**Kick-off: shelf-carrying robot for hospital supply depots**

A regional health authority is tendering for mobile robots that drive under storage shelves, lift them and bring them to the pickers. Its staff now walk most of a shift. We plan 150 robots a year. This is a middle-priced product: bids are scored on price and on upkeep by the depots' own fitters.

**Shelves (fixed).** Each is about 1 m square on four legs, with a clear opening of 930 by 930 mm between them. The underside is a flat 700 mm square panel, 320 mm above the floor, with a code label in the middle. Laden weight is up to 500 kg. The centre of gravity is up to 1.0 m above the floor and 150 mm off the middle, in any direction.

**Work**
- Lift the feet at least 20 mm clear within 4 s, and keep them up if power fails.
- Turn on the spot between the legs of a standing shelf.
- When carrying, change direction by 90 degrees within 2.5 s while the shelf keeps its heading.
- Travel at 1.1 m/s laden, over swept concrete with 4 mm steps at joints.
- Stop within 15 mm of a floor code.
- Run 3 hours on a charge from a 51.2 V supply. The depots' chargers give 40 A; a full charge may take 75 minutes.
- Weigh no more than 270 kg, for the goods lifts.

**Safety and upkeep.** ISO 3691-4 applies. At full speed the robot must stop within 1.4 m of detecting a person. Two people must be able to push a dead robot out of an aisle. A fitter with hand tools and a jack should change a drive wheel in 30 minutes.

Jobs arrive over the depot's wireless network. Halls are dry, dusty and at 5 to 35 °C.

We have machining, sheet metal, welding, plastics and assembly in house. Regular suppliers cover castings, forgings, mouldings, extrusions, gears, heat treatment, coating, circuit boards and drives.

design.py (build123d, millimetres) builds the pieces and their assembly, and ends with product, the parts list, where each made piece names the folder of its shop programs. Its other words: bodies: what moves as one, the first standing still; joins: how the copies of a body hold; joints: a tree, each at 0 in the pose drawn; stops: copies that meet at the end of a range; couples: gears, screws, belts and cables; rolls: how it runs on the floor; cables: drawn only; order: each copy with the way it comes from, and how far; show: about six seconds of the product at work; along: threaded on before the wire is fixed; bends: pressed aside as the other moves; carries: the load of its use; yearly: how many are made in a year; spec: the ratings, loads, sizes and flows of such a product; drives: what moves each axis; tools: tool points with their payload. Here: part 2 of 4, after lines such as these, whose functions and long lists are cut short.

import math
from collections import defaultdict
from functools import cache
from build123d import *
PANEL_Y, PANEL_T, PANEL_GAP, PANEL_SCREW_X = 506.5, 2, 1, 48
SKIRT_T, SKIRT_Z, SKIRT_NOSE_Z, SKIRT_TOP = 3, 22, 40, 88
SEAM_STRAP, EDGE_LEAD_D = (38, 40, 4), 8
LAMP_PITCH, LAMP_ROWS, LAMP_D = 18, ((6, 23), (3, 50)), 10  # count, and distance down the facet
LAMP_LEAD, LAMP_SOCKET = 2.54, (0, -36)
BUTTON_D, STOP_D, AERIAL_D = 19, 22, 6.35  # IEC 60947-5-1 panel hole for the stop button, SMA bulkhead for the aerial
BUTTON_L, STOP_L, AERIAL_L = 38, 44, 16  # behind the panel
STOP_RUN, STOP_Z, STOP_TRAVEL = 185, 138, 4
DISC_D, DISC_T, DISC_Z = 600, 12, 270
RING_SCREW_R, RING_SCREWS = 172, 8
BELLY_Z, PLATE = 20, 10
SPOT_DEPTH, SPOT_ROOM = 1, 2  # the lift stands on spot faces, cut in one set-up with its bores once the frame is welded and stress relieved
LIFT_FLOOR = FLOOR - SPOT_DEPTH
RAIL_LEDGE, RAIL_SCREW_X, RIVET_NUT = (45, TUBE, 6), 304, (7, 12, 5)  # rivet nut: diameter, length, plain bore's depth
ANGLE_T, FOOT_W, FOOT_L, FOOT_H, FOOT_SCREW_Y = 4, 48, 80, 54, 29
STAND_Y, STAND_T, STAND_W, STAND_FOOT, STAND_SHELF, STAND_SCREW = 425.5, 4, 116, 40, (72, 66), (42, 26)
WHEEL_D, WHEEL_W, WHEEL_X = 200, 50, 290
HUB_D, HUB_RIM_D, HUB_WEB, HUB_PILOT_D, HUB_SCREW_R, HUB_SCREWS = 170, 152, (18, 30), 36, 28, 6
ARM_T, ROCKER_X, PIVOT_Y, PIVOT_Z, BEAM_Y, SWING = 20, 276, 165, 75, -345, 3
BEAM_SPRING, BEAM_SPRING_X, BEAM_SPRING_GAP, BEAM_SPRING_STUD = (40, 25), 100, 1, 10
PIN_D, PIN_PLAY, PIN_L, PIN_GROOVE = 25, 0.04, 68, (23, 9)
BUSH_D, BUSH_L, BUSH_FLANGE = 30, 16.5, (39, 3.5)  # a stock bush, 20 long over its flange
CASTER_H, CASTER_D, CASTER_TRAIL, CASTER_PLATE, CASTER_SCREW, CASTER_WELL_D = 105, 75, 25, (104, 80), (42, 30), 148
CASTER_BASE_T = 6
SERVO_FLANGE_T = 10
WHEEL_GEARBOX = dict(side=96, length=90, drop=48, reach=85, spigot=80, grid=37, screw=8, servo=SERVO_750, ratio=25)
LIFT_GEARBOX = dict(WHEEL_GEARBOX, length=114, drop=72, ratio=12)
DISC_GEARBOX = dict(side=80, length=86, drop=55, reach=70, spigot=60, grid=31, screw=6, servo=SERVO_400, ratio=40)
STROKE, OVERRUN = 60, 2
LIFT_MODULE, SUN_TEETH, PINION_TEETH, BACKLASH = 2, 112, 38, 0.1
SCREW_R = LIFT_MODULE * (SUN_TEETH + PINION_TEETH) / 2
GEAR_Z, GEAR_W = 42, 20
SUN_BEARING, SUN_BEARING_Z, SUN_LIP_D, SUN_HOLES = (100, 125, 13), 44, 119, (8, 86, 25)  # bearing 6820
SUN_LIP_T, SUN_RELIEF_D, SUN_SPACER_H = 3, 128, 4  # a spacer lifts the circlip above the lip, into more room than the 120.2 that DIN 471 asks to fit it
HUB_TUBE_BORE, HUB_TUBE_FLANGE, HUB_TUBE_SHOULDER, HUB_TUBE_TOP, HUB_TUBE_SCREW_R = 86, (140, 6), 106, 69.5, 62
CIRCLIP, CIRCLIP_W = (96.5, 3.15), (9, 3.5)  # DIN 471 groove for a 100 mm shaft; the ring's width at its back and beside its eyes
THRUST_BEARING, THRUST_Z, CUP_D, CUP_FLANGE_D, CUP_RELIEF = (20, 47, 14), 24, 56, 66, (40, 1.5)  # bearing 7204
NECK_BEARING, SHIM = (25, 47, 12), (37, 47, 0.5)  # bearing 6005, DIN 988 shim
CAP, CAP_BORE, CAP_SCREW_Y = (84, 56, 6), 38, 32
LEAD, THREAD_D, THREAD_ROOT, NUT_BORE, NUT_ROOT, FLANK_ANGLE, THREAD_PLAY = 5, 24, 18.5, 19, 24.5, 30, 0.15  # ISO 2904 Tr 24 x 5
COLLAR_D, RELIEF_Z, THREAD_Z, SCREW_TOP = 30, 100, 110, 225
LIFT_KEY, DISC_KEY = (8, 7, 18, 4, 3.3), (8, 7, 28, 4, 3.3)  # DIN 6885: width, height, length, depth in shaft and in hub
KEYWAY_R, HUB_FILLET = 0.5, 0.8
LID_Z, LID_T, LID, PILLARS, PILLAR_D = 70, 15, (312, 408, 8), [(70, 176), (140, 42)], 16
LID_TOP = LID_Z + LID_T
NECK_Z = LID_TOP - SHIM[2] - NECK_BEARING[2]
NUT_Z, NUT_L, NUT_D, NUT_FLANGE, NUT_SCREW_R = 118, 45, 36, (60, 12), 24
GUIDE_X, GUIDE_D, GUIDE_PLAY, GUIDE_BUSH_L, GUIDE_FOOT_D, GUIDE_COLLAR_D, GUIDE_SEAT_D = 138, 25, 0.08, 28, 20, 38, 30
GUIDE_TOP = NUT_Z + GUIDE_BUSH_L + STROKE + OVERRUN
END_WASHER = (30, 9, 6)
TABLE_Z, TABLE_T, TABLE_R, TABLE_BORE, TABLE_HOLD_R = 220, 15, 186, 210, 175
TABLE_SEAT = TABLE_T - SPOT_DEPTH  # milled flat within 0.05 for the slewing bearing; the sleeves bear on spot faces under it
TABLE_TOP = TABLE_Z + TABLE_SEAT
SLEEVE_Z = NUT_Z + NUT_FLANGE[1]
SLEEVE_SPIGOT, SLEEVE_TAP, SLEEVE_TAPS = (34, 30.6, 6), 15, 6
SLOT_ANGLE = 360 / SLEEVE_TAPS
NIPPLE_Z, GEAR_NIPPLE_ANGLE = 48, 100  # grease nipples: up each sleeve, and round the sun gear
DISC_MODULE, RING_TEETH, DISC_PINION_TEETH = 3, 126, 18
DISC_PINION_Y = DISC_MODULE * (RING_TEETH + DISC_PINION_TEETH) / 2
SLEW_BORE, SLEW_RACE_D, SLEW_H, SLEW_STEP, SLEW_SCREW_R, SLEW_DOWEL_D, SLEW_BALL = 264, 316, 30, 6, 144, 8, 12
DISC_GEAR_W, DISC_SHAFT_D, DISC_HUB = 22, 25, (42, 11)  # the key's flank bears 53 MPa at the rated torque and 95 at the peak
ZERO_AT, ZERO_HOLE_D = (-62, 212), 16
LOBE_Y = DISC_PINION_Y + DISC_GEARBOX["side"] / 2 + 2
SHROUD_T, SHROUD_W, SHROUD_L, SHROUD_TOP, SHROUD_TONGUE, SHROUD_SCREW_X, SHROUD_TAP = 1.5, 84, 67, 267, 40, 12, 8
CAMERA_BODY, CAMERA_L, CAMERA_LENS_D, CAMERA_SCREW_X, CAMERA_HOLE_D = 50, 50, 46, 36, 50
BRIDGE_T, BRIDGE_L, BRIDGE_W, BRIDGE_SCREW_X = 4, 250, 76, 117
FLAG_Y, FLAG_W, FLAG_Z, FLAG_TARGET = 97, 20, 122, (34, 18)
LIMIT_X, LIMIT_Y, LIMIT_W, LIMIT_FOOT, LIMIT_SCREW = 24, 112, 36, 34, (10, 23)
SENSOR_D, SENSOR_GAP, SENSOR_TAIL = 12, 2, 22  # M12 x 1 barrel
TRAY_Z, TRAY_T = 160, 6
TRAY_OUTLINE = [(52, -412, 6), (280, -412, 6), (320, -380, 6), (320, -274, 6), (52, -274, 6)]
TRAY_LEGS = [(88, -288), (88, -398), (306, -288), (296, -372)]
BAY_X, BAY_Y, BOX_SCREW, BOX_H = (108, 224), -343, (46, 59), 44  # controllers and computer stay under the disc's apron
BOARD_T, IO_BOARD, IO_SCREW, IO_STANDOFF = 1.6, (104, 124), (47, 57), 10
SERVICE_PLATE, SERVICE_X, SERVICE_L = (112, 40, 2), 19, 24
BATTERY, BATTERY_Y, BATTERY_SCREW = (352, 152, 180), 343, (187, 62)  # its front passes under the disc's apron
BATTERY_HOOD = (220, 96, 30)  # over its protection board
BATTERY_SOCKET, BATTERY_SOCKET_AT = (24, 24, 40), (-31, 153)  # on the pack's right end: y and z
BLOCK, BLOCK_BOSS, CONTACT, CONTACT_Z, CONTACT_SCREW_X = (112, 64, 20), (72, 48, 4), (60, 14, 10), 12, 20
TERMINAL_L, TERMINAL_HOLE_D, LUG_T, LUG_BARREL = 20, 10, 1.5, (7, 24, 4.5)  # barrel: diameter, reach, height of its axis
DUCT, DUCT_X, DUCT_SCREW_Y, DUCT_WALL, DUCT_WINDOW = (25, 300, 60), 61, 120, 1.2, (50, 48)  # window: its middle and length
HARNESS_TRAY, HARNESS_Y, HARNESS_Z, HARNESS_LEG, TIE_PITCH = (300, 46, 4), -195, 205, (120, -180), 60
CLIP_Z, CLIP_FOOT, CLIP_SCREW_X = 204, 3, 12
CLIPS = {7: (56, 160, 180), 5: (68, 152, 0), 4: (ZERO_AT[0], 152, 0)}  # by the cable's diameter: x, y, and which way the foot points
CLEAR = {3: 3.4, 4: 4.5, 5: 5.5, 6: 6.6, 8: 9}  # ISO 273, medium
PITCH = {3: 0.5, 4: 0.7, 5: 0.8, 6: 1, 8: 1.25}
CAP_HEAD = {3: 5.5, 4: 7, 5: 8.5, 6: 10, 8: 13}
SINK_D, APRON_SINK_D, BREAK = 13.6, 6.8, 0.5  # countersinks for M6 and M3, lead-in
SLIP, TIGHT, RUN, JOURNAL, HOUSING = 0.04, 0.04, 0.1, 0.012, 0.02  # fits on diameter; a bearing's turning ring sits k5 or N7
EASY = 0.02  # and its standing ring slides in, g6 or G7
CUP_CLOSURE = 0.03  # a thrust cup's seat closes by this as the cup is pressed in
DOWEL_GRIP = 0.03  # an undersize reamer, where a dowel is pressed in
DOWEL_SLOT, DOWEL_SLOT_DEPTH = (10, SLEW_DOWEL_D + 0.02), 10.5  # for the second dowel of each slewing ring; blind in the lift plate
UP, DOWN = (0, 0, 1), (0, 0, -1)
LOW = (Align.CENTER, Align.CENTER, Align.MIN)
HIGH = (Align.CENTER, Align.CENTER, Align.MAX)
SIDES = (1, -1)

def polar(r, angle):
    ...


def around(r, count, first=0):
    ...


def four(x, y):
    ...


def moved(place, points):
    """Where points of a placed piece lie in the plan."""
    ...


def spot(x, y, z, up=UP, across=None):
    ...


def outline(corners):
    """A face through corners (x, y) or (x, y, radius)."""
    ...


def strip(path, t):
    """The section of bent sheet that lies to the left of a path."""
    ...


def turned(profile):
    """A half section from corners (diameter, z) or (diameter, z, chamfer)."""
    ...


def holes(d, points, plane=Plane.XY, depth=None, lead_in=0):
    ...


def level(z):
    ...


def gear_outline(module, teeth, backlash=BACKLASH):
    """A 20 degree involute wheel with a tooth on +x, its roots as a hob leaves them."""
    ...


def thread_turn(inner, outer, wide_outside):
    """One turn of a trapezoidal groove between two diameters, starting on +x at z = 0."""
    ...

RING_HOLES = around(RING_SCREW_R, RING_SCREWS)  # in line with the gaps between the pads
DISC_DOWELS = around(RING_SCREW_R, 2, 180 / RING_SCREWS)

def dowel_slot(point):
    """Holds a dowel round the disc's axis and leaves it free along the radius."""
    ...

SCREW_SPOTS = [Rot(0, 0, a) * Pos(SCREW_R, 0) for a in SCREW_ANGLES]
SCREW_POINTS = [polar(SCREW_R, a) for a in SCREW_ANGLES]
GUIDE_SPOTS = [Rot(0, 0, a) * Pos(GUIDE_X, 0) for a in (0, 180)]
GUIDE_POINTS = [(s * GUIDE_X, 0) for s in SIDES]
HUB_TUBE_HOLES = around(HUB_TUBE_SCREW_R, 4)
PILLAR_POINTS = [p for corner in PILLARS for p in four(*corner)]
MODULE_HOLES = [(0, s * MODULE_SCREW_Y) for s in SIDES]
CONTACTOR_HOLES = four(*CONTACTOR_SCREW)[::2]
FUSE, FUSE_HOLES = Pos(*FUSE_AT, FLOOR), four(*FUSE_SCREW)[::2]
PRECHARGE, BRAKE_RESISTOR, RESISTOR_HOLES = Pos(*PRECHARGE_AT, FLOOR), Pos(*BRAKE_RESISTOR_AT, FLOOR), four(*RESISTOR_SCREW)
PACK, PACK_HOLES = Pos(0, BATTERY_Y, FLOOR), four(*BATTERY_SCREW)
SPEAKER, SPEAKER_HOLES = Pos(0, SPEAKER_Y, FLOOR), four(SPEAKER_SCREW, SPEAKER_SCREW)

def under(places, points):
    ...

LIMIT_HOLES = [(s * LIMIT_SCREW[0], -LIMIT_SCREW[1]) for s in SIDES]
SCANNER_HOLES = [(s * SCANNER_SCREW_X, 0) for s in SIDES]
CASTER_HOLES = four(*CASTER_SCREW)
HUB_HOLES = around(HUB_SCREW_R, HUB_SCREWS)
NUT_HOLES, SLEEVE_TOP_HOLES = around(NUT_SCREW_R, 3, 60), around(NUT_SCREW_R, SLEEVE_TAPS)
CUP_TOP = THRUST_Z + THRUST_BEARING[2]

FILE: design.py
JOURNAL_TOP = NECK_Z + NECK_BEARING[2] + 2
KEY_Z = GEAR_Z + GEAR_W / 2
SUN_BEARING_TOP = SUN_BEARING_Z + SUN_BEARING[2]
CIRCLIP_Z = SUN_BEARING_TOP + SUN_SPACER_H


@cache
def make_thrust_cup():
    d, bore, (relief_d, relief) = CUP_D + TIGHT + 0.02, THRUST_BEARING[1] + EASY + CUP_CLOSURE, CUP_RELIEF
    with BuildPart() as cup:
        revolve(turned([(0, BELLY_Z), (d, BELLY_Z, 1), (d, LIFT_FLOOR), (CUP_FLANGE_D, LIFT_FLOOR), (CUP_FLANGE_D, CUP_TOP, BREAK), (bore, CUP_TOP, BREAK), (bore, THRUST_Z),
                        (relief_d, THRUST_Z), (relief_d, THRUST_Z - relief), (0, THRUST_Z - relief)]))
    return cup.part


@cache
def lift_screw_blank():
    foot, neck, relief = THRUST_BEARING[0] + JOURNAL, NECK_BEARING[0] + JOURNAL, THREAD_ROOT - 0.5
    with BuildPart() as blank:
        revolve(turned([(0, THRUST_Z), (foot, THRUST_Z, BREAK), (foot, CUP_TOP), (COLLAR_D, CUP_TOP), (COLLAR_D, GEAR_Z), (neck, GEAR_Z), (neck, JOURNAL_TOP - 1), (THREAD_D, JOURNAL_TOP),
                        (THREAD_D, RELIEF_Z), (relief, RELIEF_Z), (relief, THREAD_Z), (THREAD_D, THREAD_Z), (THREAD_D, SCREW_TOP, 3), (0, SCREW_TOP)]))
    return blank.part


def key_seat(key, shaft_d, z):
    with BuildSketch(Plane.YZ.offset(shaft_d / 2 - key[3])) as seat:
        with Locations((0, z)):
            SlotOverall(key[2], key[0], rotation=90)
    return seat.sketch


@cache
def make_lift_screw():
    groove = thread_turn(THREAD_ROOT, THREAD_D + 0.6, wide_outside=True)
    with BuildPart() as screw:
        add(lift_screw_blank())
        for z in range(THREAD_Z - LEAD, SCREW_TOP + LEAD, LEAD):
            add(Pos(0, 0, z) * groove, mode=Mode.SUBTRACT)
        extrude(key_seat(LIFT_KEY, NECK_BEARING[0], KEY_Z), LIFT_KEY[1], mode=Mode.SUBTRACT)
    return screw.part


@cache
def flanged(bore, length, lead_in):
    """What lift nut and guide bush share: a body that pilots the sleeve, and a flange for three screws."""
    d, (flange_d, flange_t) = NUT_D - SLIP, NUT_FLANGE
    with BuildPart() as bush:
        revolve(turned([(bore, 0, lead_in), (flange_d, 0, BREAK), (flange_d, flange_t, BREAK), (d, flange_t), (d, length, 1), (bore, length, lead_in)]))
        holes(CLEAR[6], NUT_HOLES)
    return bush.part


NUT_PHASE = (THREAD_Z + LEAD / 2 - NUT_Z) % LEAD  # where the nut's groove passes +x


@cache
def make_lift_nut():
    groove = thread_turn(NUT_BORE - 0.6, NUT_ROOT, wide_outside=False)
    with BuildPart() as nut:
        add(flanged(NUT_BORE, NUT_L, 3))
        for k in range(-2, NUT_L // LEAD + 1):
            add(Pos(0, 0, NUT_PHASE + k * LEAD) * groove, mode=Mode.SUBTRACT)
    return nut.part


@cache
def make_guide_bush():
    return flanged(GUIDE_D, GUIDE_BUSH_L, BREAK)


SLEEVE_L = TABLE_Z + SPOT_DEPTH - SLEEVE_Z
SLEEVE_NIPPLE = spot(NUT_FLANGE[0] / 2, 0, NIPPLE_Z, (1, 0, 0))


@cache
def make_sleeve():
    """Its bore above the nut or bush is a grease reservoir, filled through a nipple."""
    spigot, bore, h = SLEEVE_SPIGOT[0] - 0.1, *SLEEVE_SPIGOT[1:]
    with BuildPart() as sleeve:
        revolve(turned([(NUT_D, 0, 1), (NUT_FLANGE[0], 0, BREAK), (NUT_FLANGE[0], SLEEVE_L, BREAK), (spigot, SLEEVE_L), (spigot, SLEEVE_L + h, BREAK), (bore, SLEEVE_L + h), (bore, SLEEVE_L - 3), (NUT_D, SLEEVE_L - 3)]))
        for d, depth in ((6, SLEEVE_TAP), (5, SLEEVE_TAP + 3)):
            holes(d, NUT_HOLES, depth=depth)
            holes(d, SLEEVE_TOP_HOLES, level(SLEEVE_L), depth)
        holes(6, [(0, 0)], Plane(SLEEVE_NIPPLE), NUT_FLANGE[0] / 2)
    return sleeve.part


GUIDE_TAP = 16


@cache
def make_guide_post():
    foot, seat, rod, stop = GUIDE_FOOT_D + TIGHT, GUIDE_SEAT_D - SLIP, GUIDE_D - GUIDE_PLAY, NUT_Z - OVERRUN
    with BuildPart() as post:
        revolve(turned([(0, BELLY_Z + 0.5), (foot, BELLY_Z + 0.5, 1), (foot, LIFT_FLOOR), (GUIDE_COLLAR_D, LIFT_FLOOR, BREAK), (GUIDE_COLLAR_D, LID_Z, BREAK), (seat, LID_Z), (seat, stop, BREAK), (rod, stop),
                        (rod, GUIDE_TOP, BREAK), (0, GUIDE_TOP)]))
        holes(8, [(0, 0)], level(GUIDE_TOP), GUIDE_TAP)
        holes(6.8, [(0, 0)], level(GUIDE_TOP), GUIDE_TAP + 4)
    return post.part


@cache
def make_end_washer():
    with BuildPart() as washer:
        Cylinder(END_WASHER[0] / 2, END_WASHER[2], align=LOW)
        Hole(END_WASHER[1] / 2)
    return washer.part


@cache
def make_gear_spacer():
    h, bore = NECK_Z - GEAR_Z - GEAR_W, NECK_BEARING[0] + 0.2
    with BuildPart() as spacer:
        revolve(turned([(bore, 0, BREAK), (COLLAR_D + 1, 0), (COLLAR_D + 1, h), (bore, h, BREAK)]))
    return spacer.part


@cache
def make_lid_pillar():
    """Faced to the length of the guide posts' collars, so that the lid lies on all ten alike."""
    h = LID_Z - LIFT_FLOOR
    with BuildPart() as pillar:
        revolve(turned([(CLEAR[8], 0), (PILLAR_D, 0, BREAK), (PILLAR_D, h, BREAK), (CLEAR[8], h)]))
    return pillar.part


CAP_HOLES = [(0, s * CAP_SCREW_Y) for s in SIDES]


@cache
def make_bearing_cap():
    """Holds a screw down by its neck bearing, against the thrust bearing; the shim under it is picked for no end play."""
    with BuildPart() as cap:
        with BuildSketch():
            SlotOverall(*CAP[:2], rotation=90)
        extrude(amount=CAP[2])
        Hole(CAP_BORE / 2)
        holes(CLEAR[5], CAP_HOLES)
    return cap.part


@cache
def make_camera_tube():
    seat, pilot, (flange_d, flange_t), (groove_d, groove_w) = SUN_BEARING[0] - EASY, SUN_BEARING[0] - 0.1, HUB_TUBE_FLANGE, CIRCLIP
    with BuildPart() as hub:
        revolve(turned([(HUB_TUBE_BORE, BELLY_Z + 1, BREAK), (pilot, BELLY_Z + 1, 1), (pilot, LIFT_FLOOR), (flange_d, LIFT_FLOOR), (flange_d, LIFT_FLOOR + flange_t, BREAK), (HUB_TUBE_SHOULDER, LIFT_FLOOR + flange_t),
                        (HUB_TUBE_SHOULDER, SUN_BEARING_Z), (seat, SUN_BEARING_Z), (seat, CIRCLIP_Z), (groove_d, CIRCLIP_Z), (groove_d, CIRCLIP_Z + groove_w), (seat, CIRCLIP_Z + groove_w),
                        (seat, HUB_TUBE_TOP, 1), (HUB_TUBE_BORE, HUB_TUBE_TOP, BREAK)]))
        holes(CLEAR[5], HUB_TUBE_HOLES)
    return hub.part


@cache
def make_sun_spacer():
    bore = SUN_BEARING[0] + 0.2
    with BuildPart() as spacer:
        revolve(turned([(bore, 0, BREAK), (HUB_TUBE_SHOULDER, 0), (HUB_TUBE_SHOULDER, SUN_SPACER_H), (bore, SUN_SPACER_H, BREAK)]))
    return spacer.part


SUN_LIGHTENING, SUN_SEAT_D = around(SUN_HOLES[1], SUN_HOLES[0]), SUN_BEARING[1] - 1.5 * HOUSING


@cache
def make_sun_gear():
    lip = SUN_BEARING_TOP - GEAR_Z
    with BuildPart() as gear:
        extrude(gear_outline(LIFT_MODULE, SUN_TEETH), GEAR_W)
        revolve(turned([(0, 0), (SUN_SEAT_D + 2, 0), (SUN_SEAT_D, 1), (SUN_SEAT_D, lip, BREAK), (SUN_LIP_D, lip), (SUN_LIP_D, lip + SUN_LIP_T),
                        (SUN_RELIEF_D, lip + SUN_LIP_T, BREAK), (SUN_RELIEF_D, GEAR_W), (0, GEAR_W)]), mode=Mode.SUBTRACT)
        holes(SUN_HOLES[2], SUN_LIGHTENING)
    return gear.part


def pinion(module, teeth, width, bore, key, hub=(0, 0)):
    with BuildPart() as gear:
        extrude(gear_outline(module, teeth), width)
        if hub[1]:
            Cylinder(hub[0] / 2, hub[1], align=HIGH)
            fillet([e for e in gear.edges().filter_by(GeomType.CIRCLE) if e.radius == hub[0] / 2 and e.center().Z > -1], HUB_FILLET)
        holes(bore, [(0, 0)], level(width), lead_in=BREAK)
        holes(bore, [(0, 0)], Plane.YX.offset(hub[1]), lead_in=BREAK)
        with BuildSketch(level(-hub[1])):
            RectangleRounded(bore / 2 + key[4], key[0], KEYWAY_R, align=(Align.MIN, Align.CENTER))
        extrude(amount=width + hub[1], mode=Mode.SUBTRACT)
    return gear.part


@cache
def make_lift_pinion():
    return pinion(LIFT_MODULE, PINION_TEETH, GEAR_W, NECK_BEARING[0], LIFT_KEY)


@cache
def make_disc_pinion():
    return pinion(DISC_MODULE, DISC_PINION_TEETH, DISC_GEAR_W, DISC_SHAFT_D, DISC_KEY, DISC_HUB)


LIFT_DRIVE_HOLES = moved(Pos(0, -SCREW_R), four(LIFT_GEARBOX["grid"], LIFT_GEARBOX["grid"]))
CAMERA_HOLES = [(s * CAMERA_SCREW_X, 0) for s in SIDES]
LIMIT_STAND = Pos(LIMIT_X, LIMIT_Y, LID_TOP) * Rot(0, 0, 180)
HARNESS_LEGS = [(s * HARNESS_LEG[0], HARNESS_LEG[1]) for s in SIDES]
CAPS = [Pos(*p, LID_TOP) for p in SCREW_POINTS]
GEAR_NIPPLE = polar(LIFT_MODULE * SUN_TEETH / 2, GEAR_NIPPLE_ANGLE)  # over the sun gear's teeth
LID_TAPS = {6: HARNESS_LEGS + [GEAR_NIPPLE], 5: moved(LIMIT_STAND, LIMIT_HOLES) + four(DUCT_X, DUCT_SCREW_Y) + under(CAPS, CAP_HOLES), 4: moved(Rot(0, 0, 90), CAMERA_HOLES)}
NECK_SEAT_D, NECK_LEAD_IN = NECK_BEARING[1] + EASY, 1
COUNTERBORE = {6: (11, 6.5), 8: (15, 8.5)}


@cache
def make_gear_lid():
    """With belly plate and webs it makes the gears' case. The guide posts locate it before it slides down over the four neck bearings."""
    with BuildPart() as lid:
        with BuildSketch():
            RectangleRounded(*LID)
        extrude(amount=LID_T)
        below = lambda points: [(y, x) for x, y in points]
        holes(NECK_SEAT_D, SCREW_POINTS, level(LID_T), lead_in=BREAK)
        holes(NECK_SEAT_D, below(SCREW_POINTS), Plane.YX, lead_in=NECK_LEAD_IN)
        holes(GUIDE_SEAT_D, below(GUIDE_POINTS), Plane.YX, lead_in=BREAK)
        holes(LIFT_GEARBOX["spigot"], [(0, -SCREW_R)])
        holes(CAMERA_HOLE_D, [(0, 0)])
        holes(CLEAR[8], LIFT_DRIVE_HOLES + PILLAR_POINTS)
        holes(COUNTERBORE[8][0], LIFT_DRIVE_HOLES, depth=COUNTERBORE[8][1])
        for d, points in LID_TAPS.items():
            holes(d, points)
    return lid.part


SLEW_HOLES, SLEW_DOWELS = around(SLEW_SCREW_R, 8, 22.5), around(SLEW_SCREW_R, 2, 90)
SLEEVE_SCREWS = under(SCREW_SPOTS + GUIDE_SPOTS, SLEEVE_TOP_HOLES[::2])
DISC_DRIVE_HOLES = moved(Pos(0, DISC_PINION_Y), four(DISC_GEARBOX["grid"], DISC_GEARBOX["grid"]))
BRIDGE_HOLES = [(s * BRIDGE_SCREW_X, BRIDGE_W / 2 - 8) for s in SIDES]
CLIP_PLACES = {d: Pos(x, y, TABLE_Z) * Rot(0, 0, turn) for d, (x, y, turn) in CLIPS.items()}
TABLE_TAPS = {8: SLEW_HOLES, 4: BRIDGE_HOLES + under(CLIP_PLACES.values(), [(CLIP_SCREW_X, 0)]), SENSOR_D: [ZERO_AT]}
SLEEVE_POINTS, SLEEVE_SPOT_D, SLEW_SEAT_D = SCREW_POINTS + GUIDE_POINTS, NUT_FLANGE[0] + SPOT_ROOM, SLEW_RACE_D + SPOT_ROOM
TABLE_BORES = {SLEEVE_SPIGOT[0]: SLEEVE_POINTS, DISC_GEARBOX["spigot"]: [(0, DISC_PINION_Y)]}
TABLE_RECESS = (COUNTERBORE[6][0], COUNTERBORE[6][1] + SPOT_DEPTH)  # the screws' heads lie below the seat
TABLE_HOLD_HOLES = around(TABLE_HOLD_R, 4, 22.5)  # hold the plate while its seat is milled
SHROUD_HOLES = [(s * SHROUD_SCREW_X, TABLE_T / 2) for s in SIDES]


def levelling_slot(width):
    with BuildSketch() as slot:
        SlotArc(Edge.make_circle(NUT_SCREW_R, start_angle=-SLOT_ANGLE / 2, end_angle=SLOT_ANGLE / 2), width)
    return slot.sketch


@cache
def make_lift_plate():
    """Three slots over each sleeve always show three of its six tapped holes, so each nut is fixed at whatever angle levels it."""
    with BuildPart() as plate:
        with BuildSketch() as plan:
            Circle(TABLE_R)
            add(outline([(ZERO_AT[0] - 50, 120), (90, 120), (48, LOBE_Y, 12), (ZERO_AT[0] - 10, LOBE_Y, 12)]))
            fillet([v for v in plan.vertices() if 120 < v.Y < TABLE_R], 20)
            Circle(TABLE_BORE / 2, mode=Mode.SUBTRACT)
        extrude(amount=TABLE_T)
        holes(SLEW_SEAT_D, [(0, 0)], level(TABLE_T), SPOT_DEPTH)
        holes(SLEEVE_SPOT_D, [(y, x) for x, y in SLEEVE_POINTS], Plane.YX, SPOT_DEPTH)
        for (d, points), z in zip(TABLE_BORES.items(), (SPOT_DEPTH, 0)):
            holes(d, [(y, x) for x, y in points], Plane.YX.offset(-z), lead_in=BREAK)
        for width, depth in ((CLEAR[6], TABLE_T), TABLE_RECESS):
            with BuildSketch(level(TABLE_T)):
                with Locations(*SCREW_SPOTS, *GUIDE_SPOTS), PolarLocations(0, 3):
                    add(levelling_slot(width))
            extrude(amount=-depth, mode=Mode.SUBTRACT)
        holes(CLEAR[6], DISC_DRIVE_HOLES + TABLE_HOLD_HOLES)
        holes(TABLE_RECESS[0], DISC_DRIVE_HOLES, level(TABLE_T), TABLE_RECESS[1])
        holes(SLEW_DOWEL_D - DOWEL_GRIP, SLEW_DOWELS[:1])  # next to the pinion, so that it sets the mesh
        with BuildSketch(level(TABLE_T - SPOT_DEPTH)):
            add(dowel_slot(SLEW_DOWELS[1]))
        extrude(amount=-DOWEL_SLOT_DEPTH, mode=Mode.SUBTRACT)
        for d, points in TABLE_TAPS.items():
            holes(d, points)
        for d, depth in ((4, SHROUD_TAP), (3.3, SHROUD_TAP + 2)):
            holes(d, SHROUD_HOLES, Plane.XZ.offset(-LOBE_Y), depth)
    return plate.part


@cache
def make_pinion_guard():
    """Keeps fingers from the disc pinion's nip while the drives are tried with the disc and its apron off."""
    x, r, clear = SHROUD_W / 2, 2 * SHROUD_T, TABLE_T + 1
    with BuildPart() as guard:
        extrude(strip([(x, -SHROUD_L), (x, SHROUD_T, r), (-x, SHROUD_T, r), (-x, -SHROUD_L)], SHROUD_T), SHROUD_TOP - TABLE_Z)
        with Locations(*[(s * (SHROUD_TONGUE / 2 + x / 2), 0) for s in SIDES]):
            Box(x, 2 * SHROUD_L, clear, align=LOW, mode=Mode.SUBTRACT)
        holes(CLEAR[4], SHROUD_HOLES, Plane.XZ)
    return guard.part


@cache
def make_camera_bridge():
    """Spans the lift plate's opening; its hanging tongue is the flag that the limit sensors see."""
    drop, (target_w, target_h) = TABLE_TOP - FLAG_Z, FLAG_TARGET
    tongue = [(-FLAG_W / 2, -drop - target_h / 2), (target_w, -drop - target_h / 2), (target_w, -drop + target_h / 2), (FLAG_W / 2, -drop + target_h / 2), (FLAG_W / 2, BRIDGE_T), (-FLAG_W / 2, BRIDGE_T)]
    with BuildPart() as bridge:
        extrude(Plane.YZ * strip([(FLAG_Y, -drop - target_h), (FLAG_Y, BRIDGE_T, 2 * BRIDGE_T), (0, BRIDGE_T)], BRIDGE_T), target_w, both=True)
        extrude(Plane.XZ * outline(tongue), -FLAG_Y, mode=Mode.INTERSECT)
        with BuildSketch():
            RectangleRounded(BRIDGE_L, BRIDGE_W, 8)
        extrude(amount=BRIDGE_T)
        Box(CAMERA_BODY + 2, CAMERA_BODY + 2, BRIDGE_T, align=LOW, mode=Mode.SUBTRACT)
        holes(4, CAMERA_HOLES, depth=5)
        holes(CLEAR[4], BRIDGE_HOLES, depth=5)
    return bridge.part


# ================================================================ trays and board
BOX_HOLES, IO_HOLES = four(*BOX_SCREW), four(*IO_SCREW)
BAYS = {s: [Pos(s * x, BAY_Y, TRAY_Z + TRAY_T) for x in BAY_X] for s in SIDES}
TRAY_TAPS = {1: {4: under(BAYS[1], BOX_HOLES)}, -1: {4: moved(BAYS[-1][0], BOX_HOLES), 3: moved(BAYS[-1][1], IO_HOLES)}}


def tray(side):
    with BuildPart() as plate:
        extrude(outline([(side * x, y, r) for x, y, r in TRAY_OUTLINE]), TRAY_T)
        holes(CLEAR[6], [(side * x, y) for x, y in TRAY_LEGS], level(TRAY_T), lead_in=(SINK_D - CLEAR[6]) / 2)
        for d, points in TRAY_TAPS[side].items():
            holes(d, points)
    return plate.part


@cache
def make_drive_tray():
    return tray(1)


@cache
def make_control_tray():
    return tray(-1)


@cache
def make_harness_tray():
    """Carries the right wheel's leads across the lift motor; ties pass through its slots."""
    length, width, t = HARNESS_TRAY
    with BuildPart() as plate:
        with BuildSketch():
            with Locations((0, HARNESS_Y)):
                RectangleRounded(length, width, 6)
            with Locations((0, HARNESS_Y)), GridLocations(TIE_PITCH, 0, 4, 1):
                SlotOverall(14, 5, mode=Mode.SUBTRACT)
        extrude(amount=t)
        holes(CLEAR[6], HARNESS_LEGS)
    return plate.part


IO_SOCKETS = {"supply": (-24, 54), "computer": (0, 54), "relay": (24, 54),
              **{name: (44, 40 - 16 * k) for k, name in enumerate(("zero", "low limit", "high limit", "sounder", "charge coil", "lamp 3"))},
              **{name: (-44, 40 - 16 * k) for k, name in enumerate(("lamp 4", "start"))}, "lamp 2": (-12, -54), "lamp 1": (12, -54)}


@cache
def make_io_board():
    with BuildPart() as board:
        with BuildSketch():
            RectangleRounded(*IO_BOARD, 3)
        extrude(amount=BOARD_T)
        holes(3.2, IO_HOLES)
    return board.part


# ================================================================ bought: fasteners and machine elements
def hex_socket(across, z, depth):
    with BuildSketch(level(z - depth)) as socket:
        RegularPolygon(across / 2, 6, major_radius=False)
    return socket.sketch


@cache
def make_screw(standard, d, length):
    tip, key = [(0, -length), (d, -length, min(0.12 * d, 0.6))], {3: 2.5, 4: 3, 5: 4, 6: 5, 8: 6}.get(d)
    if standard == "ISO4762":
        top, head = d, [(d, 0), (CAP_HEAD[d], 0), (CAP_HEAD[d], d, d / 10)]
    elif standard == "ISO7380":
        top, wide, key = 0.55 * d, {4: 7.6, 5: 9.5, 6: 10.5, 8: 14}[d], {4: 2.5, 5: 3, 6: 4, 8: 5}[d]
        head = [(d, 0), (wide, 0), (wide, 0.15 * top), (0.9 * wide, 0.4 * top), (0.7 * wide, 0.75 * top), (0.48 * wide, top)]
    elif standard == "ISO10642":
        top, head, key = 0, [(d, -0.62 * d), (2.24 * d, 0)], {3: 2, 6: 4}[d]
    elif standard == "ISO4026":
        top, head, key = 0, [(d, 0)], d / 2
    else:  # pan head tapping screw
        top, tip, head, key = 2.4, [(0, -length), (0.6, -length), (d, 2.3 - length)], [(d, 0), (5.5, 0), (5.5, 1.4), (3.6, 2.4)], 2
    with BuildPart() as screw:
        revolve(turned(tip + head + [(0, top)]))
        extrude(hex_socket(key, top, 0.4 * d), d, mode=Mode.SUBTRACT)
    return screw.part


@cache
def make_dowel(d, length):
    with BuildPart() as dowel:
        revolve(turned([(0, 0), (d, 0, d / 10), (d, length, d / 10), (0, length)]))
    return dowel.part


@cache
def make_key(width, height, length):
    with BuildPart() as key:
        with BuildSketch(Plane.YZ):
            SlotOverall(length, width, rotation=90)
        extrude(amount=height)
        chamfer(key.faces().sort_by(Axis.X)[-1].edges(), 0.3)
    return key.part


STANDOFF = {3: (5.5, 6, 7), 4: (7, 8, 12), 5: (8, 8, 10), 6: (10, 10, 14)}  # across flats, stud, tapped depth


@cache
def make_standoff(d, length):
    across, stud, depth = STANDOFF[d]
    with BuildPart() as standoff:
        extrude(hex_socket(across, 0, 0), length)
        Cylinder(d / 2, stud, align=HIGH)
        holes(d, [(0, 0)], level(length), depth)
    return standoff.part


@cache
def make_ring(bore, outside, width, lead_in=0.3):
    with BuildPart() as ring:
        revolve(turned([(bore, 0, lead_in), (outside, 0, lead_in), (outside, width, lead_in), (bore, width, lead_in)]))
    return ring.part


def ball_track(d, z, ball, gap=0):
    """The row of balls, drawn as a ridge on the inner ring that runs in the outer ring's groove."""
    rise = ball / 2 + gap
    return turned([(d - 1, z - rise - 0.5), (d + 2 * rise, z), (d - 1, z + rise + 0.5)])


@cache
def bearing_rings(bore, outside, width):
    share, corner = {THRUST_BEARING[0]: (0.4, 0.3), NECK_BEARING[0]: (0.32, 0.3), SUN_BEARING[0]: (0.62, 1)}[bore]
    race, ball = bore + share * (outside - bore), 5
    with BuildPart() as inner:
        add(make_ring(bore, race, width, corner))
        revolve(ball_track(race, width / 2, ball))
    with BuildPart() as outer:
        add(make_ring(race + RUN, outside, width, corner))
        revolve(ball_track(race, width / 2, ball, RUN / 2), mode=Mode.SUBTRACT)
    return inner.part, outer.part


@cache
def make_pivot_bush():
    flange_d, flange_t = BUSH_FLANGE
    with BuildPart() as bush:
        revolve(turned([(PIN_D, -flange_t, BREAK), (flange_d, -flange_t), (flange_d, 0), (BUSH_D, 0), (BUSH_D, BUSH_L, BREAK), (PIN_D, BUSH_L, BREAK)]))
    return bush.part


@cache
def make_beam_spring():  # its steel plates and stud are drawn as one with it
    d, h = BEAM_SPRING
    with BuildPart() as spring:
        revolve(turned([(0, -BEAM_SPRING_STUD), (8, -BEAM_SPRING_STUD, BREAK), (8, 0), (d, 0), (d, h, 1), (0, h)]))
    return spring.part


@cache
def make_circlip():
    r, (back, ends) = CIRCLIP[0] / 2, CIRCLIP_W
    eyes = [polar(r + back / 2, s * 10) for s in SIDES]
    with BuildPart() as clip:
        with BuildSketch():
            with Locations(((ends - back) / 2, 0)):
                Circle(r + (back + ends) / 2)
            with Locations(*eyes):
                Circle(back / 2 + 0.5)
            Circle(r, mode=Mode.SUBTRACT)
            Rectangle(2 * r, 10, align=(Align.MIN, Align.CENTER), mode=Mode.SUBTRACT)
        extrude(amount=3)
        holes(3.5, eyes)
    return clip.part


NIPPLE_THREAD = 5.5


@cache
def make_grease_nipple():
    with BuildPart() as nipple:
        revolve(turned([(2.5, -NIPPLE_THREAD), (6, -NIPPLE_THREAD, BREAK), (6, 3), (4.5, 4), (4.5, 5.5), (6.5, 6.5), (6.5, 7.5), (4, 9.5), (0, 9.5), (0, 6), (2.5, 6)]))
        extrude(hex_socket(7, 0, 0), 3)
        Cylinder(1.25, 6, align=LOW, mode=Mode.SUBTRACT)
    return nipple.part


@cache
def make_rivet_nut():  # its thin head and the bulge under the wall are left out
    d, length, plain = RIVET_NUT
    with BuildPart() as nut:
        revolve(turned([(5, -length), (d, -length, 0.3), (d, 0), (5.4, 0), (5.4, -plain), (5, -plain)]))
    return nut.part


@cache
def make_slewing_inner_ring():
    with BuildPart() as ring:
        add(make_ring(SLEW_BORE, SLEW_RACE_D, SLEW_H, 1))
        revolve(ball_track(SLEW_RACE_D, (SLEW_H + SLEW_STEP) / 2, SLEW_BALL))
        with Locations(*[(*p, SLEW_H) for p in SLEW_HOLES]):
            CounterBoreHole(CLEAR[8] / 2, 7, 9)
        holes(SLEW_DOWEL_D, SLEW_DOWELS)
    return ring.part


@cache
def make_slewing_outer_ring():
    with BuildPart() as ring:
        extrude(gear_outline(DISC_MODULE, RING_TEETH), DISC_GEAR_W)
        Cylinder(RING_SCREW_R + 11, SLEW_H, align=LOW)
        Hole((SLEW_RACE_D + RUN) / 2)
        revolve(ball_track(SLEW_RACE_D, (SLEW_H - SLEW_STEP) / 2, SLEW_BALL, RUN / 2), mode=Mode.SUBTRACT)
        holes(6, RING_HOLES, level(SLEW_H), 18)
        holes(SLEW_DOWEL_D, DISC_DOWELS, level(SLEW_H), 10)
    return ring.part


CASTER_AXLE = (0, CASTER_TRAIL, CASTER_D / 2 - CASTER_H)

@cache
def make_caster_base():
    with BuildPart() as base:
        with BuildSketch():
            RectangleRounded(*CASTER_PLATE, 8)
        extrude(amount=-CASTER_BASE_T)
        Cylinder(34, 14, align=HIGH)
        Cylinder(10, 24, align=HIGH)
        with Locations((0, 0, -24)):
            Cylinder(14, 3, align=HIGH)
        holes(CLEAR[8], CASTER_HOLES)
    return base.part


@cache
def make_caster_fork():
    _, y, z = CASTER_AXLE
    with BuildPart() as fork:
        with Locations((0, 0, -14.05)):
            Cylinder(36, 9.9, align=HIGH)
        Hole(10 + RUN / 2)
        for s in SIDES:
            extrude(Plane.YZ.offset(s * 29) * outline([(-18, -20), (y - 11, z - 12, 8), (y + 15, z - 12, 12), (y + 10, z + 20), (18, -20)]), 2, both=True)
        with Locations(Pos(*CASTER_AXLE) * Rot(0, 90, 0)):
            Cylinder(6, 62)
            extrude(Pos(*CASTER_AXLE) * Rot(0, 90, 0) * hex_socket(15, 0, -31), 4)
            extrude(Pos(*CASTER_AXLE) * Rot(0, -90, 0) * hex_socket(15, 0, -31), 4)
    return fork.part


@cache
def make_caster_wheels():
    side = [(40, 2), (CASTER_D, 2, 2), (CASTER_D, 26, 2), (56, 26), (54, 23), (26, 23), (24, 26.9), (12 + RUN, 26.9)]
    with BuildPart() as wheels:
        revolve(turned([(c[0], -c[1], *c[2:]) for c in side[::-1]] + side))
    return wheels.part


# ================================================================ bought: drives
def servo_holes(servo):
    return around(servo["circle"] / 2, 4, 45)


def servo_plugs(servo):
    """Where the power and brake lead and the encoder lead leave their plugs, heading toward the shaft."""
    return [(x, servo["side"] / 2 + 9, -servo["length"] + 48) for x in (-11, 13)]


def rotor_profile(servo, gap):
    d, length = servo["shaft"] + 1 + gap, servo["length"]
    return [(0, -length + 8 - gap), (0.5 * servo["side"] + gap, -length + 8 - gap), (0.5 * servo["side"] + gap, -length + 11 + gap), (d, -length + 11 + gap),  # encoder disc
            (d, -length + 40 - gap), (0.65 * servo["side"] + gap, -length + 40 - gap), (0.65 * servo["side"] + gap, -length + 45 + gap), (d, -length + 45 + gap),  # brake disc
            (d, -length + 72 - gap), (0.5 * servo["side"] + gap, -length + 72 - gap), (0.5 * servo["side"] + gap, -22 + gap), (d, -22 + gap), (d, 3), (0, 3)]


def servo_case(servo):
    side, length, grid = servo["side"], servo["length"], servo["circle"] / 8 ** 0.5
    relief = grid - CAP_HEAD[servo["screw"]] / 2 - 1.5
    with BuildPart() as case:
        with BuildSketch():
            RectangleRounded(side, side, 4)
        extrude(amount=-SERVO_FLANGE_T)
        for top, depth, less in ((SERVO_FLANGE_T, length - 70, 0), (length - 61, 3, 3), (length - 59, 34, 0), (length - 26, 26, 6)):  # stator, joint, brake, encoder
            with BuildSketch(level(-top)):
                Rectangle(side - less, 2 * relief - less)
                Rectangle(2 * relief - less, side - less)
            extrude(amount=-depth)
        Cylinder(servo["spigot"] / 2 - SLIP / 2, 3, align=LOW)
        for (x, y, z), d in zip(servo_plugs(servo), (17, 12)):
            with Locations((x, y - 4, z - 22)):
                Box(d + 1, 26, 18)
            with Locations((x, y, z)):
                Cylinder(d / 2, 14, align=HIGH)
        revolve(turned(rotor_profile(servo, RUN)), mode=Mode.SUBTRACT)
        holes(CLEAR[servo["screw"]], servo_holes(servo), depth=SERVO_FLANGE_T)
    return case.part


def servo_rotor(servo):
    with BuildPart() as rotor:
        revolve(turned(rotor_profile(servo, 0)[:-1] + [(servo["shaft"], 3), (servo["shaft"], servo["shaft_l"], BREAK), (0, servo["shaft_l"])]))
        extrude(key_seat(servo["key"], servo["shaft"], servo["shaft_l"] / 2 + 3), servo["key"][1])
    return rotor.part


def inlet(box):
    """The motor's face on a gearbox whose output points up from z = 0; the shaft points along its z."""
    return spot(box["reach"], 0, -box["drop"], (-1, 0, 0), (0, 1, 0))


def output_profile(box, gap, top):
    d = box["spigot"] - 8 + gap
    return [(0, -box["length"] + 10 - gap), (24 + gap, -box["length"] + 10 - gap), (24 + gap, -24 - gap), (d, -24 - gap), (d, top)]


def input_profile(box, gap):
    d = box["servo"]["shaft"] + 14 + gap
    return [(d, 5 - gap), (d, 42 + gap), (14 + gap, 42 + gap), (14 + gap, box["reach"] - 13 + gap), (0, box["reach"] - 13 + gap)]


def gearbox_case(box):
    side, servo = box["side"], box["servo"]
    with BuildPart() as case:
        with BuildSketch():
            RectangleRounded(side, side, 5)
        extrude(amount=-box["length"] + 4)
        Cylinder(side / 2 - 8, box["length"], align=HIGH)
        revolve(turned([(0, 0), (box["spigot"] - SLIP, 0), (box["spigot"] - SLIP, 8, 1), (0, 8)]))
        with BuildSketch(Plane(inlet(box))):
            RectangleRounded(servo["side"], servo["side"], 4)
        extrude(amount=16)
        with Locations(inlet(box)):
            Cylinder(servo["side"] * 0.38, box["reach"] - side / 2 + 1, align=LOW)
            Cylinder(servo["spigot"] / 2, 4, align=LOW, mode=Mode.SUBTRACT)
        revolve(turned(output_profile(box, RUN, 8) + [(0, 8)]), mode=Mode.SUBTRACT)
        revolve(inlet(box) * turned([(0, 3), (servo["shaft"] + 8, 3), (servo["shaft"] + 8, 5 - RUN)] + input_profile(box, RUN)), Axis((0, 0, -box["drop"]), (1, 0, 0)), mode=Mode.SUBTRACT)
        holes(box["screw"], four(box["grid"], box["grid"]), depth=20)
        holes(servo["screw"], servo_holes(servo), Plane(inlet(box)), 14)
    return case.part


def gearbox_input(box):
    bore, depth, key = box["servo"]["shaft"], box["servo"]["shaft_l"] + 2, box["servo"]["key"]
    with BuildPart() as hub:
        revolve(turned([(0, depth), (bore, depth), (bore, 5, BREAK)] + input_profile(box, 0)))
        Box(bore / 2 + key[4], key[0], depth, align=(Align.MIN, Align.CENTER, Align.MIN), mode=Mode.SUBTRACT)
    return hub.part


WHEEL_FLANGE_Z = WHEEL_X + HUB_WEB[0] - ROCKER_X + ARM_T / 2
LIFT_SHOULDER, DISC_SHOULDER = LID_TOP - GEAR_Z - GEAR_W, TABLE_SEAT + SLEW_STEP - DISC_HUB[1]
DISC_PINION_L = DISC_HUB[1] + DISC_GEAR_W


@cache
def make_wheel_gearbox_output():
    with BuildPart() as flange:
        pilot = HUB_PILOT_D - SLIP
        revolve(turned(output_profile(WHEEL_GEARBOX, 0, WHEEL_FLANGE_Z) + [(pilot, WHEEL_FLANGE_Z), (pilot, WHEEL_FLANGE_Z + 10, 1), (0, WHEEL_FLANGE_Z + 10)]))
        holes(8, HUB_HOLES, level(WHEEL_FLANGE_Z), 18)
    return flange.part


def keyed_output(box, shoulder, d, width, key, screw):
    """The pinion sits tight on the k6 shaft and the key carries the torque; the end screw is set with thread lock and only keeps the pinion on."""
    end = shoulder + width - 0.5
    with BuildPart() as shaft:
        revolve(turned(output_profile(box, 0, 8) + [(d + 8, 8), (d + 8, shoulder), (d + JOURNAL, shoulder), (d + JOURNAL, end, BREAK), (0, end)]))
        extrude(key_seat(key, d, shoulder + width / 2), key[1], mode=Mode.SUBTRACT)
        holes(screw, [(0, 0)], level(end), 16)
    return shaft.part


# ================================================================ bought: electrics
AFT, FORE, PORT, STARBOARD = (0, 1, 0), (0, -1, 0), (1, 0, 0), (-1, 0, 0)
SCANNER_PLUGS = {"data": (0, 0, 17, STARBOARD, 12, 48), "safety and field select": (0, 0, 17, PORT, 14, 48)}


def add_plugs(plugs):
    for x, y, z, way, d, length in plugs.values():
        with Locations(spot(x, y, z, way)):
            Cylinder(d / 2, length, align=LOW)


@cache
def make_scanner():
    with BuildPart() as scanner:
        revolve(turned([(0, 0), (62, 0, 1), (62, 48), (75, 56), (75, 59), (52, 59), (52, 69), (66, 69), (63, 87, 2), (0, 87)]))
        add_plugs(SCANNER_PLUGS)
        holes(4, SCANNER_HOLES, depth=10)
    return scanner.part


@cache
def make_scanner_window():
    with BuildPart() as window:
        revolve(turned([(52, 59), (76, 59), (74, 69, 1), (52, 69)]))
    return window.part


@cache
def make_lamp():
    with BuildPart() as lamp:
        Cylinder(LAMP_D / 2, 13.5, align=LOW)
        fillet(lamp.edges().sort_by(Axis.Z)[-1], LAMP_D / 2 - 1.5)
        Cylinder(LAMP_D / 2 + 0.5, 2, align=LOW)
        with Locations(*[(s * LAMP_LEAD / 2, 0) for s in SIDES]):
            Cylinder(0.35, 3, align=HIGH)
    return lamp.part


@cache
def make_push_button():
    with BuildPart() as button:
        revolve(turned([(0, -BUTTON_L), (14, -BUTTON_L), (14, -24), (BUTTON_D, -24), (BUTTON_D, 0), (23, 0), (23, 2.5, 1), (16, 2.5), (16, 1), (15, 1), (15, 4, BREAK), (0, 4)]))
    return button.part


@cache
def make_panel_nut(d, across):
    with BuildPart() as nut:
        extrude(hex_socket(across, 0, 0), 3)
        Hole(d / 2)
    return nut.part


@cache
def make_stop_switch():
    with BuildPart() as switch:
        revolve(turned([(0, -STOP_L), (18, -STOP_L), (18, -20), (STOP_D, -20), (STOP_D, 0), (28, 0), (28, 8, 1), (14 + RUN, 8), (14 + RUN, 2), (18, 2), (18, -STOP_TRAVEL), (0, -STOP_TRAVEL)]))
    return switch.part


@cache
def make_stop_knob():
    with BuildPart() as knob:
        revolve(turned([(0, 0), (18 - RUN, 0), (18 - RUN, 2), (14, 2), (14, 13), (32, 13, 1), (32, 22), (28, 25), (16, 27), (0, 27.5)]))
    return knob.part


RELEASE_PLUGS = {name: (x, y, 4 - SERVICE_L, DOWN, 6, 4) for name, x, y in (("socket", -6, 0), ("relay", 2, -6), ("brakes", 2, 6))}
SERVICE_PLUGS = {"charge": (-2, -4, 4 - SERVICE_L, DOWN, 8, 4), "release": (6, 2, 4 - SERVICE_L, DOWN, 6, 4)}


@cache
def make_release_switch():  # its knob is drawn as one with it
    with BuildPart() as switch:
        revolve(turned([(0, 4 - SERVICE_L), (STOP_D, 4 - SERVICE_L, 1), (STOP_D, 0), (28, 0), (28, 4, 1), (20, 4), (20, 6), (0, 6)]))
        Box(6, 20, 14, align=LOW)
        add_plugs(RELEASE_PLUGS)
    return switch.part


@cache
def make_service_socket():
    with BuildPart() as socket:
        revolve(turned([(0, 4 - SERVICE_L), (STOP_D, 4 - SERVICE_L, 1), (STOP_D, 0), (28, 0), (28, 3, 1), (24, 3), (24, 12, 1), (20, 12), (20, 1), (16, 1), (16, 10), (0, 10)]))
        holes(2.5, around(4.5, 4, 45), level(10), 9)
        add_plugs(SERVICE_PLUGS)
    return socket.part


@cache
def make_aerial():
    with BuildPart() as aerial:
        revolve(turned([(0, -AERIAL_L), (AERIAL_D, -AERIAL_L), (AERIAL_D, 0), (12, 0), (12, 19, 1.5), (0, 19)]))
        with Locations(Pos(0, 0, 12) * Rot(-90, 0, 0)):
            Cone(5.5, 4, 112, align=LOW)
        fillet(aerial.edges().sort_by(Axis.Y)[-1], 3)
    return aerial.part


@cache
def make_camera():
    with BuildPart() as camera:
        with BuildSketch():
            RectangleRounded(2 * CAMERA_SCREW_X + 14, CAMERA_BODY, 4)
        extrude(amount=3)
        Box(CAMERA_BODY, CAMERA_BODY, 36, align=HIGH)
        revolve(turned([(0, 3), (CAMERA_LENS_D, 3), (CAMERA_LENS_D, 15, 1), (38, 15), (38, 13), (24, 13), (22, 15), (16, 15), (16, 12), (0, 13)]))
        Cylinder(7, CAMERA_L, align=HIGH)
        holes(CLEAR[4], CAMERA_HOLES)
    return camera.part


@cache
def make_proximity_sensor(nose):
    """Its nose stands that far beyond the lock nut's face."""
    with BuildPart() as sensor:
        revolve(turned([(0, -SENSOR_TAIL), (9, -SENSOR_TAIL), (9, -12), (SENSOR_D, -12), (SENSOR_D, nose, BREAK), (0, nose)]))
        extrude(hex_socket(17, 0, 4), 4)
    return sensor.part


def box_on_flange(body, flange, screws, screw, plugs=(), fins=0):
    """A cased unit on its base plate; plugs: (x, y, z, way, diameter, length) of each keyed socket with its plug."""
    with BuildPart() as unit:
        with BuildSketch():
            RectangleRounded(*flange[:2], 3)
        extrude(amount=flange[2])
        with BuildSketch():
            RectangleRounded(*body[:2], 2)
        extrude(amount=body[2])
        if fins:
            with Locations((0, 0, body[2])), GridLocations(body[0] / (fins + 1), 0, fins, 1):
                Box(body[0] / (fins + 1) / 2, body[1], 7, align=HIGH, mode=Mode.SUBTRACT)
        for x, y, z, way, d, length in plugs:
            with Locations(spot(x, y, z, way)):
                Cylinder(d / 2, length, align=LOW)
                Cylinder(d / 2 + 1.5, length / 2, align=LOW)
        holes(CLEAR[screw], screws)
    return unit.part


CONTROLLER_PLUGS = {name: (x, 52, z, AFT, d, 16) for name, x, z, d in (
    ("motor 1", 30, 32, 14), ("motor 2", -30, 32, 14), ("encoder 1", 10, 32, 10), ("encoder 2", -10, 32, 10), ("plus", -12, 14, 12), ("minus", -30, 14, 12), ("bus in", 10, 14, 9), ("bus out", 30, 14, 9))}
CONTROLLER_PLUGS |= {name: (x, -57, 14, UP, 10, 22) for name, x in (("release", -30), ("resistor", -12), ("encoders out", 12), ("safety", 30))}  # angled plugs
COMPUTER_PLUGS = {name: (x, 52, z, AFT, 10, 16) for name, x, z in (
    ("down camera", 30, 32), ("up camera", 10, 32), ("rear scanner", -10, 32), ("battery", -30, 32), ("drives", 30, 14), ("board", -30, 14))}
COMPUTER_PLUGS |= {"front scanner": (0, -52, 24, FORE, 10, 16), "aerial": (24, -52, 24, FORE, 7, 12)}
CONVERTER_PLUGS = {name: (0, y, 84, UP, 10, 10) for name, y in (("in", 30), ("safety", 0), ("out", -30))}
RELAY_SOCKETS = ("rear stop", "rear edge", "contactor", "rear scanner and its fields", "board", "supply", "wheel encoders", "wheel drives", "lift and disc encoders", "lift drives",
                 "reset", "release", "front scanner and its fields", "front stop", "front edge")
RELAY_PLUGS = {name: (k % 2 * 18 - 9, 42 - k // 2 * 12, 84, UP, 8, 10) for k, name in enumerate(RELAY_SOCKETS)}
CONTACTOR_PLUGS = {"in": (-12, 0, 84, UP, 12, 10), "out 1": (24, 0, 76, PORT, 12, 10), "out 2": (12, -16, 76, FORE, 12, 10), "coil": (-12, -16, 76, FORE, 6, 8), "precharge": (24, 0, 54, PORT, 6, 8)}
FUSE_PLUGS = {name: (x, 0, 102, UP, 13, 10) for name, x in (("plus", -22), ("minus", 0), ("out", 22))}
FUSE_PLUGS |= {name: (x, -16, 88, FORE, d, 10) for name, x, d in (("logic", -26, 9), ("service", -12, 9), ("return 2", 6, 12), ("return 1", 24, 12))}
FUSE_PLUGS |= {name: (-36, 6, z, STARBOARD, 12, 10) for name, z in (("charge plus", 76), ("charge minus", 92))}
BATTERY_PLUGS = {name: (-BATTERY[0] / 2 - BATTERY_SOCKET[0], BATTERY_SOCKET_AT[0], BATTERY_SOCKET_AT[1] + z, STARBOARD, 13, 12) for name, z in (("plus", -9), ("minus", 9))}
BATTERY_PLUGS |= {name: (x, -BATTERY[1] / 2, 170, FORE, 9, 12) for name, x in (("switch", -112), ("bus", -96))}
RESISTOR_PLUGS = {"in": (20, 0, 24, UP, 7, 8)}
SPEAKER_PLUGS = {"in": (-20, 20, 26, UP, 6, 8)}


@cache
def make_servo_controller():
    return box_on_flange((104, 104, BOX_H), (104, 130, 4), BOX_HOLES, 4, CONTROLLER_PLUGS.values(), fins=11)


@cache
def make_computer():
    return box_on_flange((104, 104, BOX_H), (104, 130, 4), BOX_HOLES, 4, COMPUTER_PLUGS.values(), fins=15)


@cache
def make_converter():
    return box_on_flange((40, 106, 84), (40, 134, 4), MODULE_HOLES, 5, CONVERTER_PLUGS.values())


@cache
def make_safety_relay():
    return box_on_flange((36, 100, 84), (36, 134, 4), MODULE_HOLES, 5, RELAY_PLUGS.values())


@cache
def make_contactor():
    return box_on_flange((48, 32, 84), (84, 32, 4), CONTACTOR_HOLES, 5, CONTACTOR_PLUGS.values())


@cache
def make_fuse_block():
    return box_on_flange((72, 32, 102), (100, 32, 4), FUSE_HOLES, 5, FUSE_PLUGS.values())


@cache
def make_resistor():
    return box_on_flange((64, 20, 24), (64, 38, 4), RESISTOR_HOLES, 4, RESISTOR_PLUGS.values())


@cache
def make_speaker():
    with BuildPart() as speaker:
        add(box_on_flange((46, 54, 26), (68, 68, 3), SPEAKER_HOLES, 4, SPEAKER_PLUGS.values()))
        Cone(20, 6, 8, align=LOW, mode=Mode.SUBTRACT)
    return speaker.part


@cache
def make_battery():
    with BuildPart() as pack:
        add(box_on_flange(BATTERY, (2 * BATTERY_SCREW[0] + 20, BATTERY[1], 6), PACK_HOLES, 6))
        with Locations((-BATTERY[0] / 2, *BATTERY_SOCKET_AT)):  # two-pole plug, pulled by hand as the main disconnect
            Box(*BATTERY_SOCKET, align=(Align.MAX, Align.CENTER, Align.CENTER))
        add_plugs(BATTERY_PLUGS)
        with Locations((0, 20, BATTERY[2])):
            Box(*BATTERY_HOOD, align=LOW)
        with Locations(*[(s * 130, 20, BATTERY[2]) for s in SIDES]):  # handles
            Box(14, 96, 18, align=LOW)
            Box(14, 76, 12, align=LOW, mode=Mode.SUBTRACT)
    return pack.part


DUCT_HOLES = [(0, s * DUCT_SCREW_Y) for s in SIDES]


def both_sides(half):
    return Plane.XZ * outline(half + [(-x, z) for x, z in half[::-1]])


@cache
def make_cable_duct():
    """Fingers are broken out of the side toward the robot's middle, where the lift plate's loops come in."""
    (w, length, h), t = DUCT, DUCT_WALL
    x, top = w / 2, h - t
    half = [(x, 0), (x, h - 10), (x - 2.1, h - 8), (x - 2.1, h - 4), (x - 1.3, h - 4), (x - 1.3, h - 3), (x - 2.1, top), (x - 2.1 - t, top), (x - 2.1 - t, h - 8.5), (x - t, h - 10.5), (x - t, 2)]
    with BuildPart() as duct:
        extrude(both_sides(half), length / 2, both=True)
        with Locations((0, 0, 8)), GridLocations(0, 20, 1, 14):
            Box(w, 8, h, align=LOW, mode=Mode.SUBTRACT)
        with Locations(*[(-x, s * DUCT_WINDOW[0], 8) for s in SIDES]):
            Box(w, DUCT_WINDOW[1], h, align=LOW, mode=Mode.SUBTRACT)
        holes(CLEAR[5], DUCT_HOLES)
    return duct.part


@cache
def make_duct_lid():
    (w, length, h), t = DUCT, DUCT_WALL
    x = w / 2
    with BuildPart() as lid:
        extrude(both_sides([(x, h), (x, h - 7), (x - t, h - 7), (x - t - 0.7, h - 5), (x - t - 0.7, h - 4), (x - t, h - 4), (x - t, h - t)]), length / 2, both=True)
    return lid.part


@cache
def make_cable_clip(d):
    drop, width = TABLE_Z - CLIP_Z, 9
    with BuildPart() as clip:
        with BuildSketch(Plane.XZ):
            add(outline([(-1.5, 0), (-1.5, -drop), (1.5, -drop), (1.5, -CLIP_FOOT, 2), (CLIP_SCREW_X + 5, -CLIP_FOOT), (CLIP_SCREW_X + 5, 0)]))
            with Locations((0, -drop)):
                Circle(d / 2 + 2)
                Circle(d / 2 + 0.1, mode=Mode.SUBTRACT)
        extrude(amount=width / 2, both=True)
        holes(CLEAR[4], [(CLIP_SCREW_X, 0)])
    return clip.part


@cache
def make_grommet():
    d = EDGE_LEAD_D + 0.2
    with BuildPart() as grommet:
        revolve(turned([(4.2, -SKIRT_T - 4), (12, -SKIRT_T - 4, 1), (12, -SKIRT_T), (d, -SKIRT_T), (d, 0, BREAK), (4.2, 0)]))
    return grommet.part


@cache
def make_ring_lug():
    d, reach, height = LUG_BARREL
    with BuildPart() as lug:
        with BuildSketch():
            SlotCenterToCenter(6, 10)
        extrude(amount=LUG_T)
        with Locations((reach / 2, 0, 0)):
            Box(reach * 2 / 3, 5, LUG_T, align=LOW)
        with Locations(spot(reach, 0, height, PORT)):
            Cylinder(d / 2 + 0.5, 2 * reach / 3, align=HIGH)
        Hole(CLEAR[5] / 2)
    return lug.part


# ================================================================ pieces
def made(name, material, finish):
    return {name: {"folder": name.lower().replace(" ", "_"), "material": material, "finish": finish}}


def thread(d, start, end, male=False, pitch=None):
    return {"male": male, "d": d, "pitch": pitch or PITCH[d], "from": list(start), "to": list(end)}


def tapped(d, points, z, depth, place=Location()):
    return [thread(d, (place * Pos(*p, z)).position, (place * Pos(*p, z + depth)).position) for p in points]


def bought(name, sold_as, finish, grams, threads=None, material="steel C45", **more):
    return {name: {"bought": sold_as, "finish": finish, "material": material, "grams": grams, **({"threads": threads} if threads else {}), **more}}


def geared_drive(name, box, motor, gearbox, grams, output_threads):
    servo = box["servo"]
    seats = tapped(box["screw"], four(box["grid"], box["grid"]), 0, -20) + tapped(servo["screw"], servo_holes(servo), 0, 14, inlet(box))
    return (bought(f"{name} motor", motor, "black paint", grams[0]) | bought(f"{name} motor rotor", motor, STEEL, grams[1])
            | bought(f"{name} gearbox", gearbox, "aluminium 6061-T6", grams[2], seats) | bought(f"{name} gearbox input", gearbox, STEEL, grams[3])
            | bought(f"{name} gearbox output", gearbox, STEEL, grams[4], output_threads))


def standoff(name, d, length, finish="zinc steel", material="steel C45"):
    across, stud, depth = STANDOFF[d]
    threads = [thread(d, (0, 0, 0), (0, 0, -stud), True)] + tapped(d, [(0, 0)], length, -depth)
    return bought(name, f"hex standoff M{d} x {length:g}, male and female", finish, round(across ** 2 * length * 0.0062), threads, material)


def bearing(name, sold_as, grams):
    return bought(f"{name} inner ring", sold_as, STEEL, round(0.4 * grams)) | bought(f"{name} outer ring", sold_as, STEEL, round(0.6 * grams))


BLUE, GREY, STEEL, ZINC, BRIGHT, BLACK = "#12389e paint", "dark grey paint", "steel C45", "zinc steel", "aluminium 6061-T6", "black plastic"
S235, S355, CRMO, ALLOY, BRONZE, STAINLESS = "mild steel S235", "structural steel S355", "alloy steel 42CrMo4", "aluminium 6061-T6", "phosphor bronze", "stainless steel 304"
FREE_CUTTING = "free-cutting steel 11SMnPb30"
WHEEL_MOTOR, LIFT_MOTOR, DISC_MOTOR = (f"servo motor 48 V {watts} W 3000 rpm with 24 V spring brake of {brake} N m and safety-rated sine-cosine absolute encoder"
                                       for watts, brake in ((750, 1.3), (750, 2.4), (400, 1.3)))
SLEWING, CASTER = "four-point ball slewing bearing, sealed, outer teeth module 3 x 126", "twin-wheel swivel castor 75 mm, 250 kg"
SCANNER = "safety laser scanner 24 V 4 W with two OSSD outputs, 16 field sets chosen by four complementary input pairs, and Ethernet"
STOP = "emergency stop switch 22 mm, two break contacts, 24 V 3 A"
HATCH_DEPTH = PANEL_Y - PANEL_T - STAND_Y - STAND_T
BLOCK_STANDOFF, HATCH_STANDOFF = HATCH_DEPTH - BLOCK[2], BLOCK[2] - SERVICE_PLATE[2]
LIMIT_NOSE, ZERO_NOSE = LIMIT_Y + ANGLE_T - FLAG_Y - SENSOR_GAP, DISC_Z - SENSOR_GAP - TABLE_Z
LIFT_END, DISC_END = LIFT_SHOULDER + GEAR_W - 0.5, DISC_SHOULDER + DISC_PINION_L - 0.5

PIECES = (
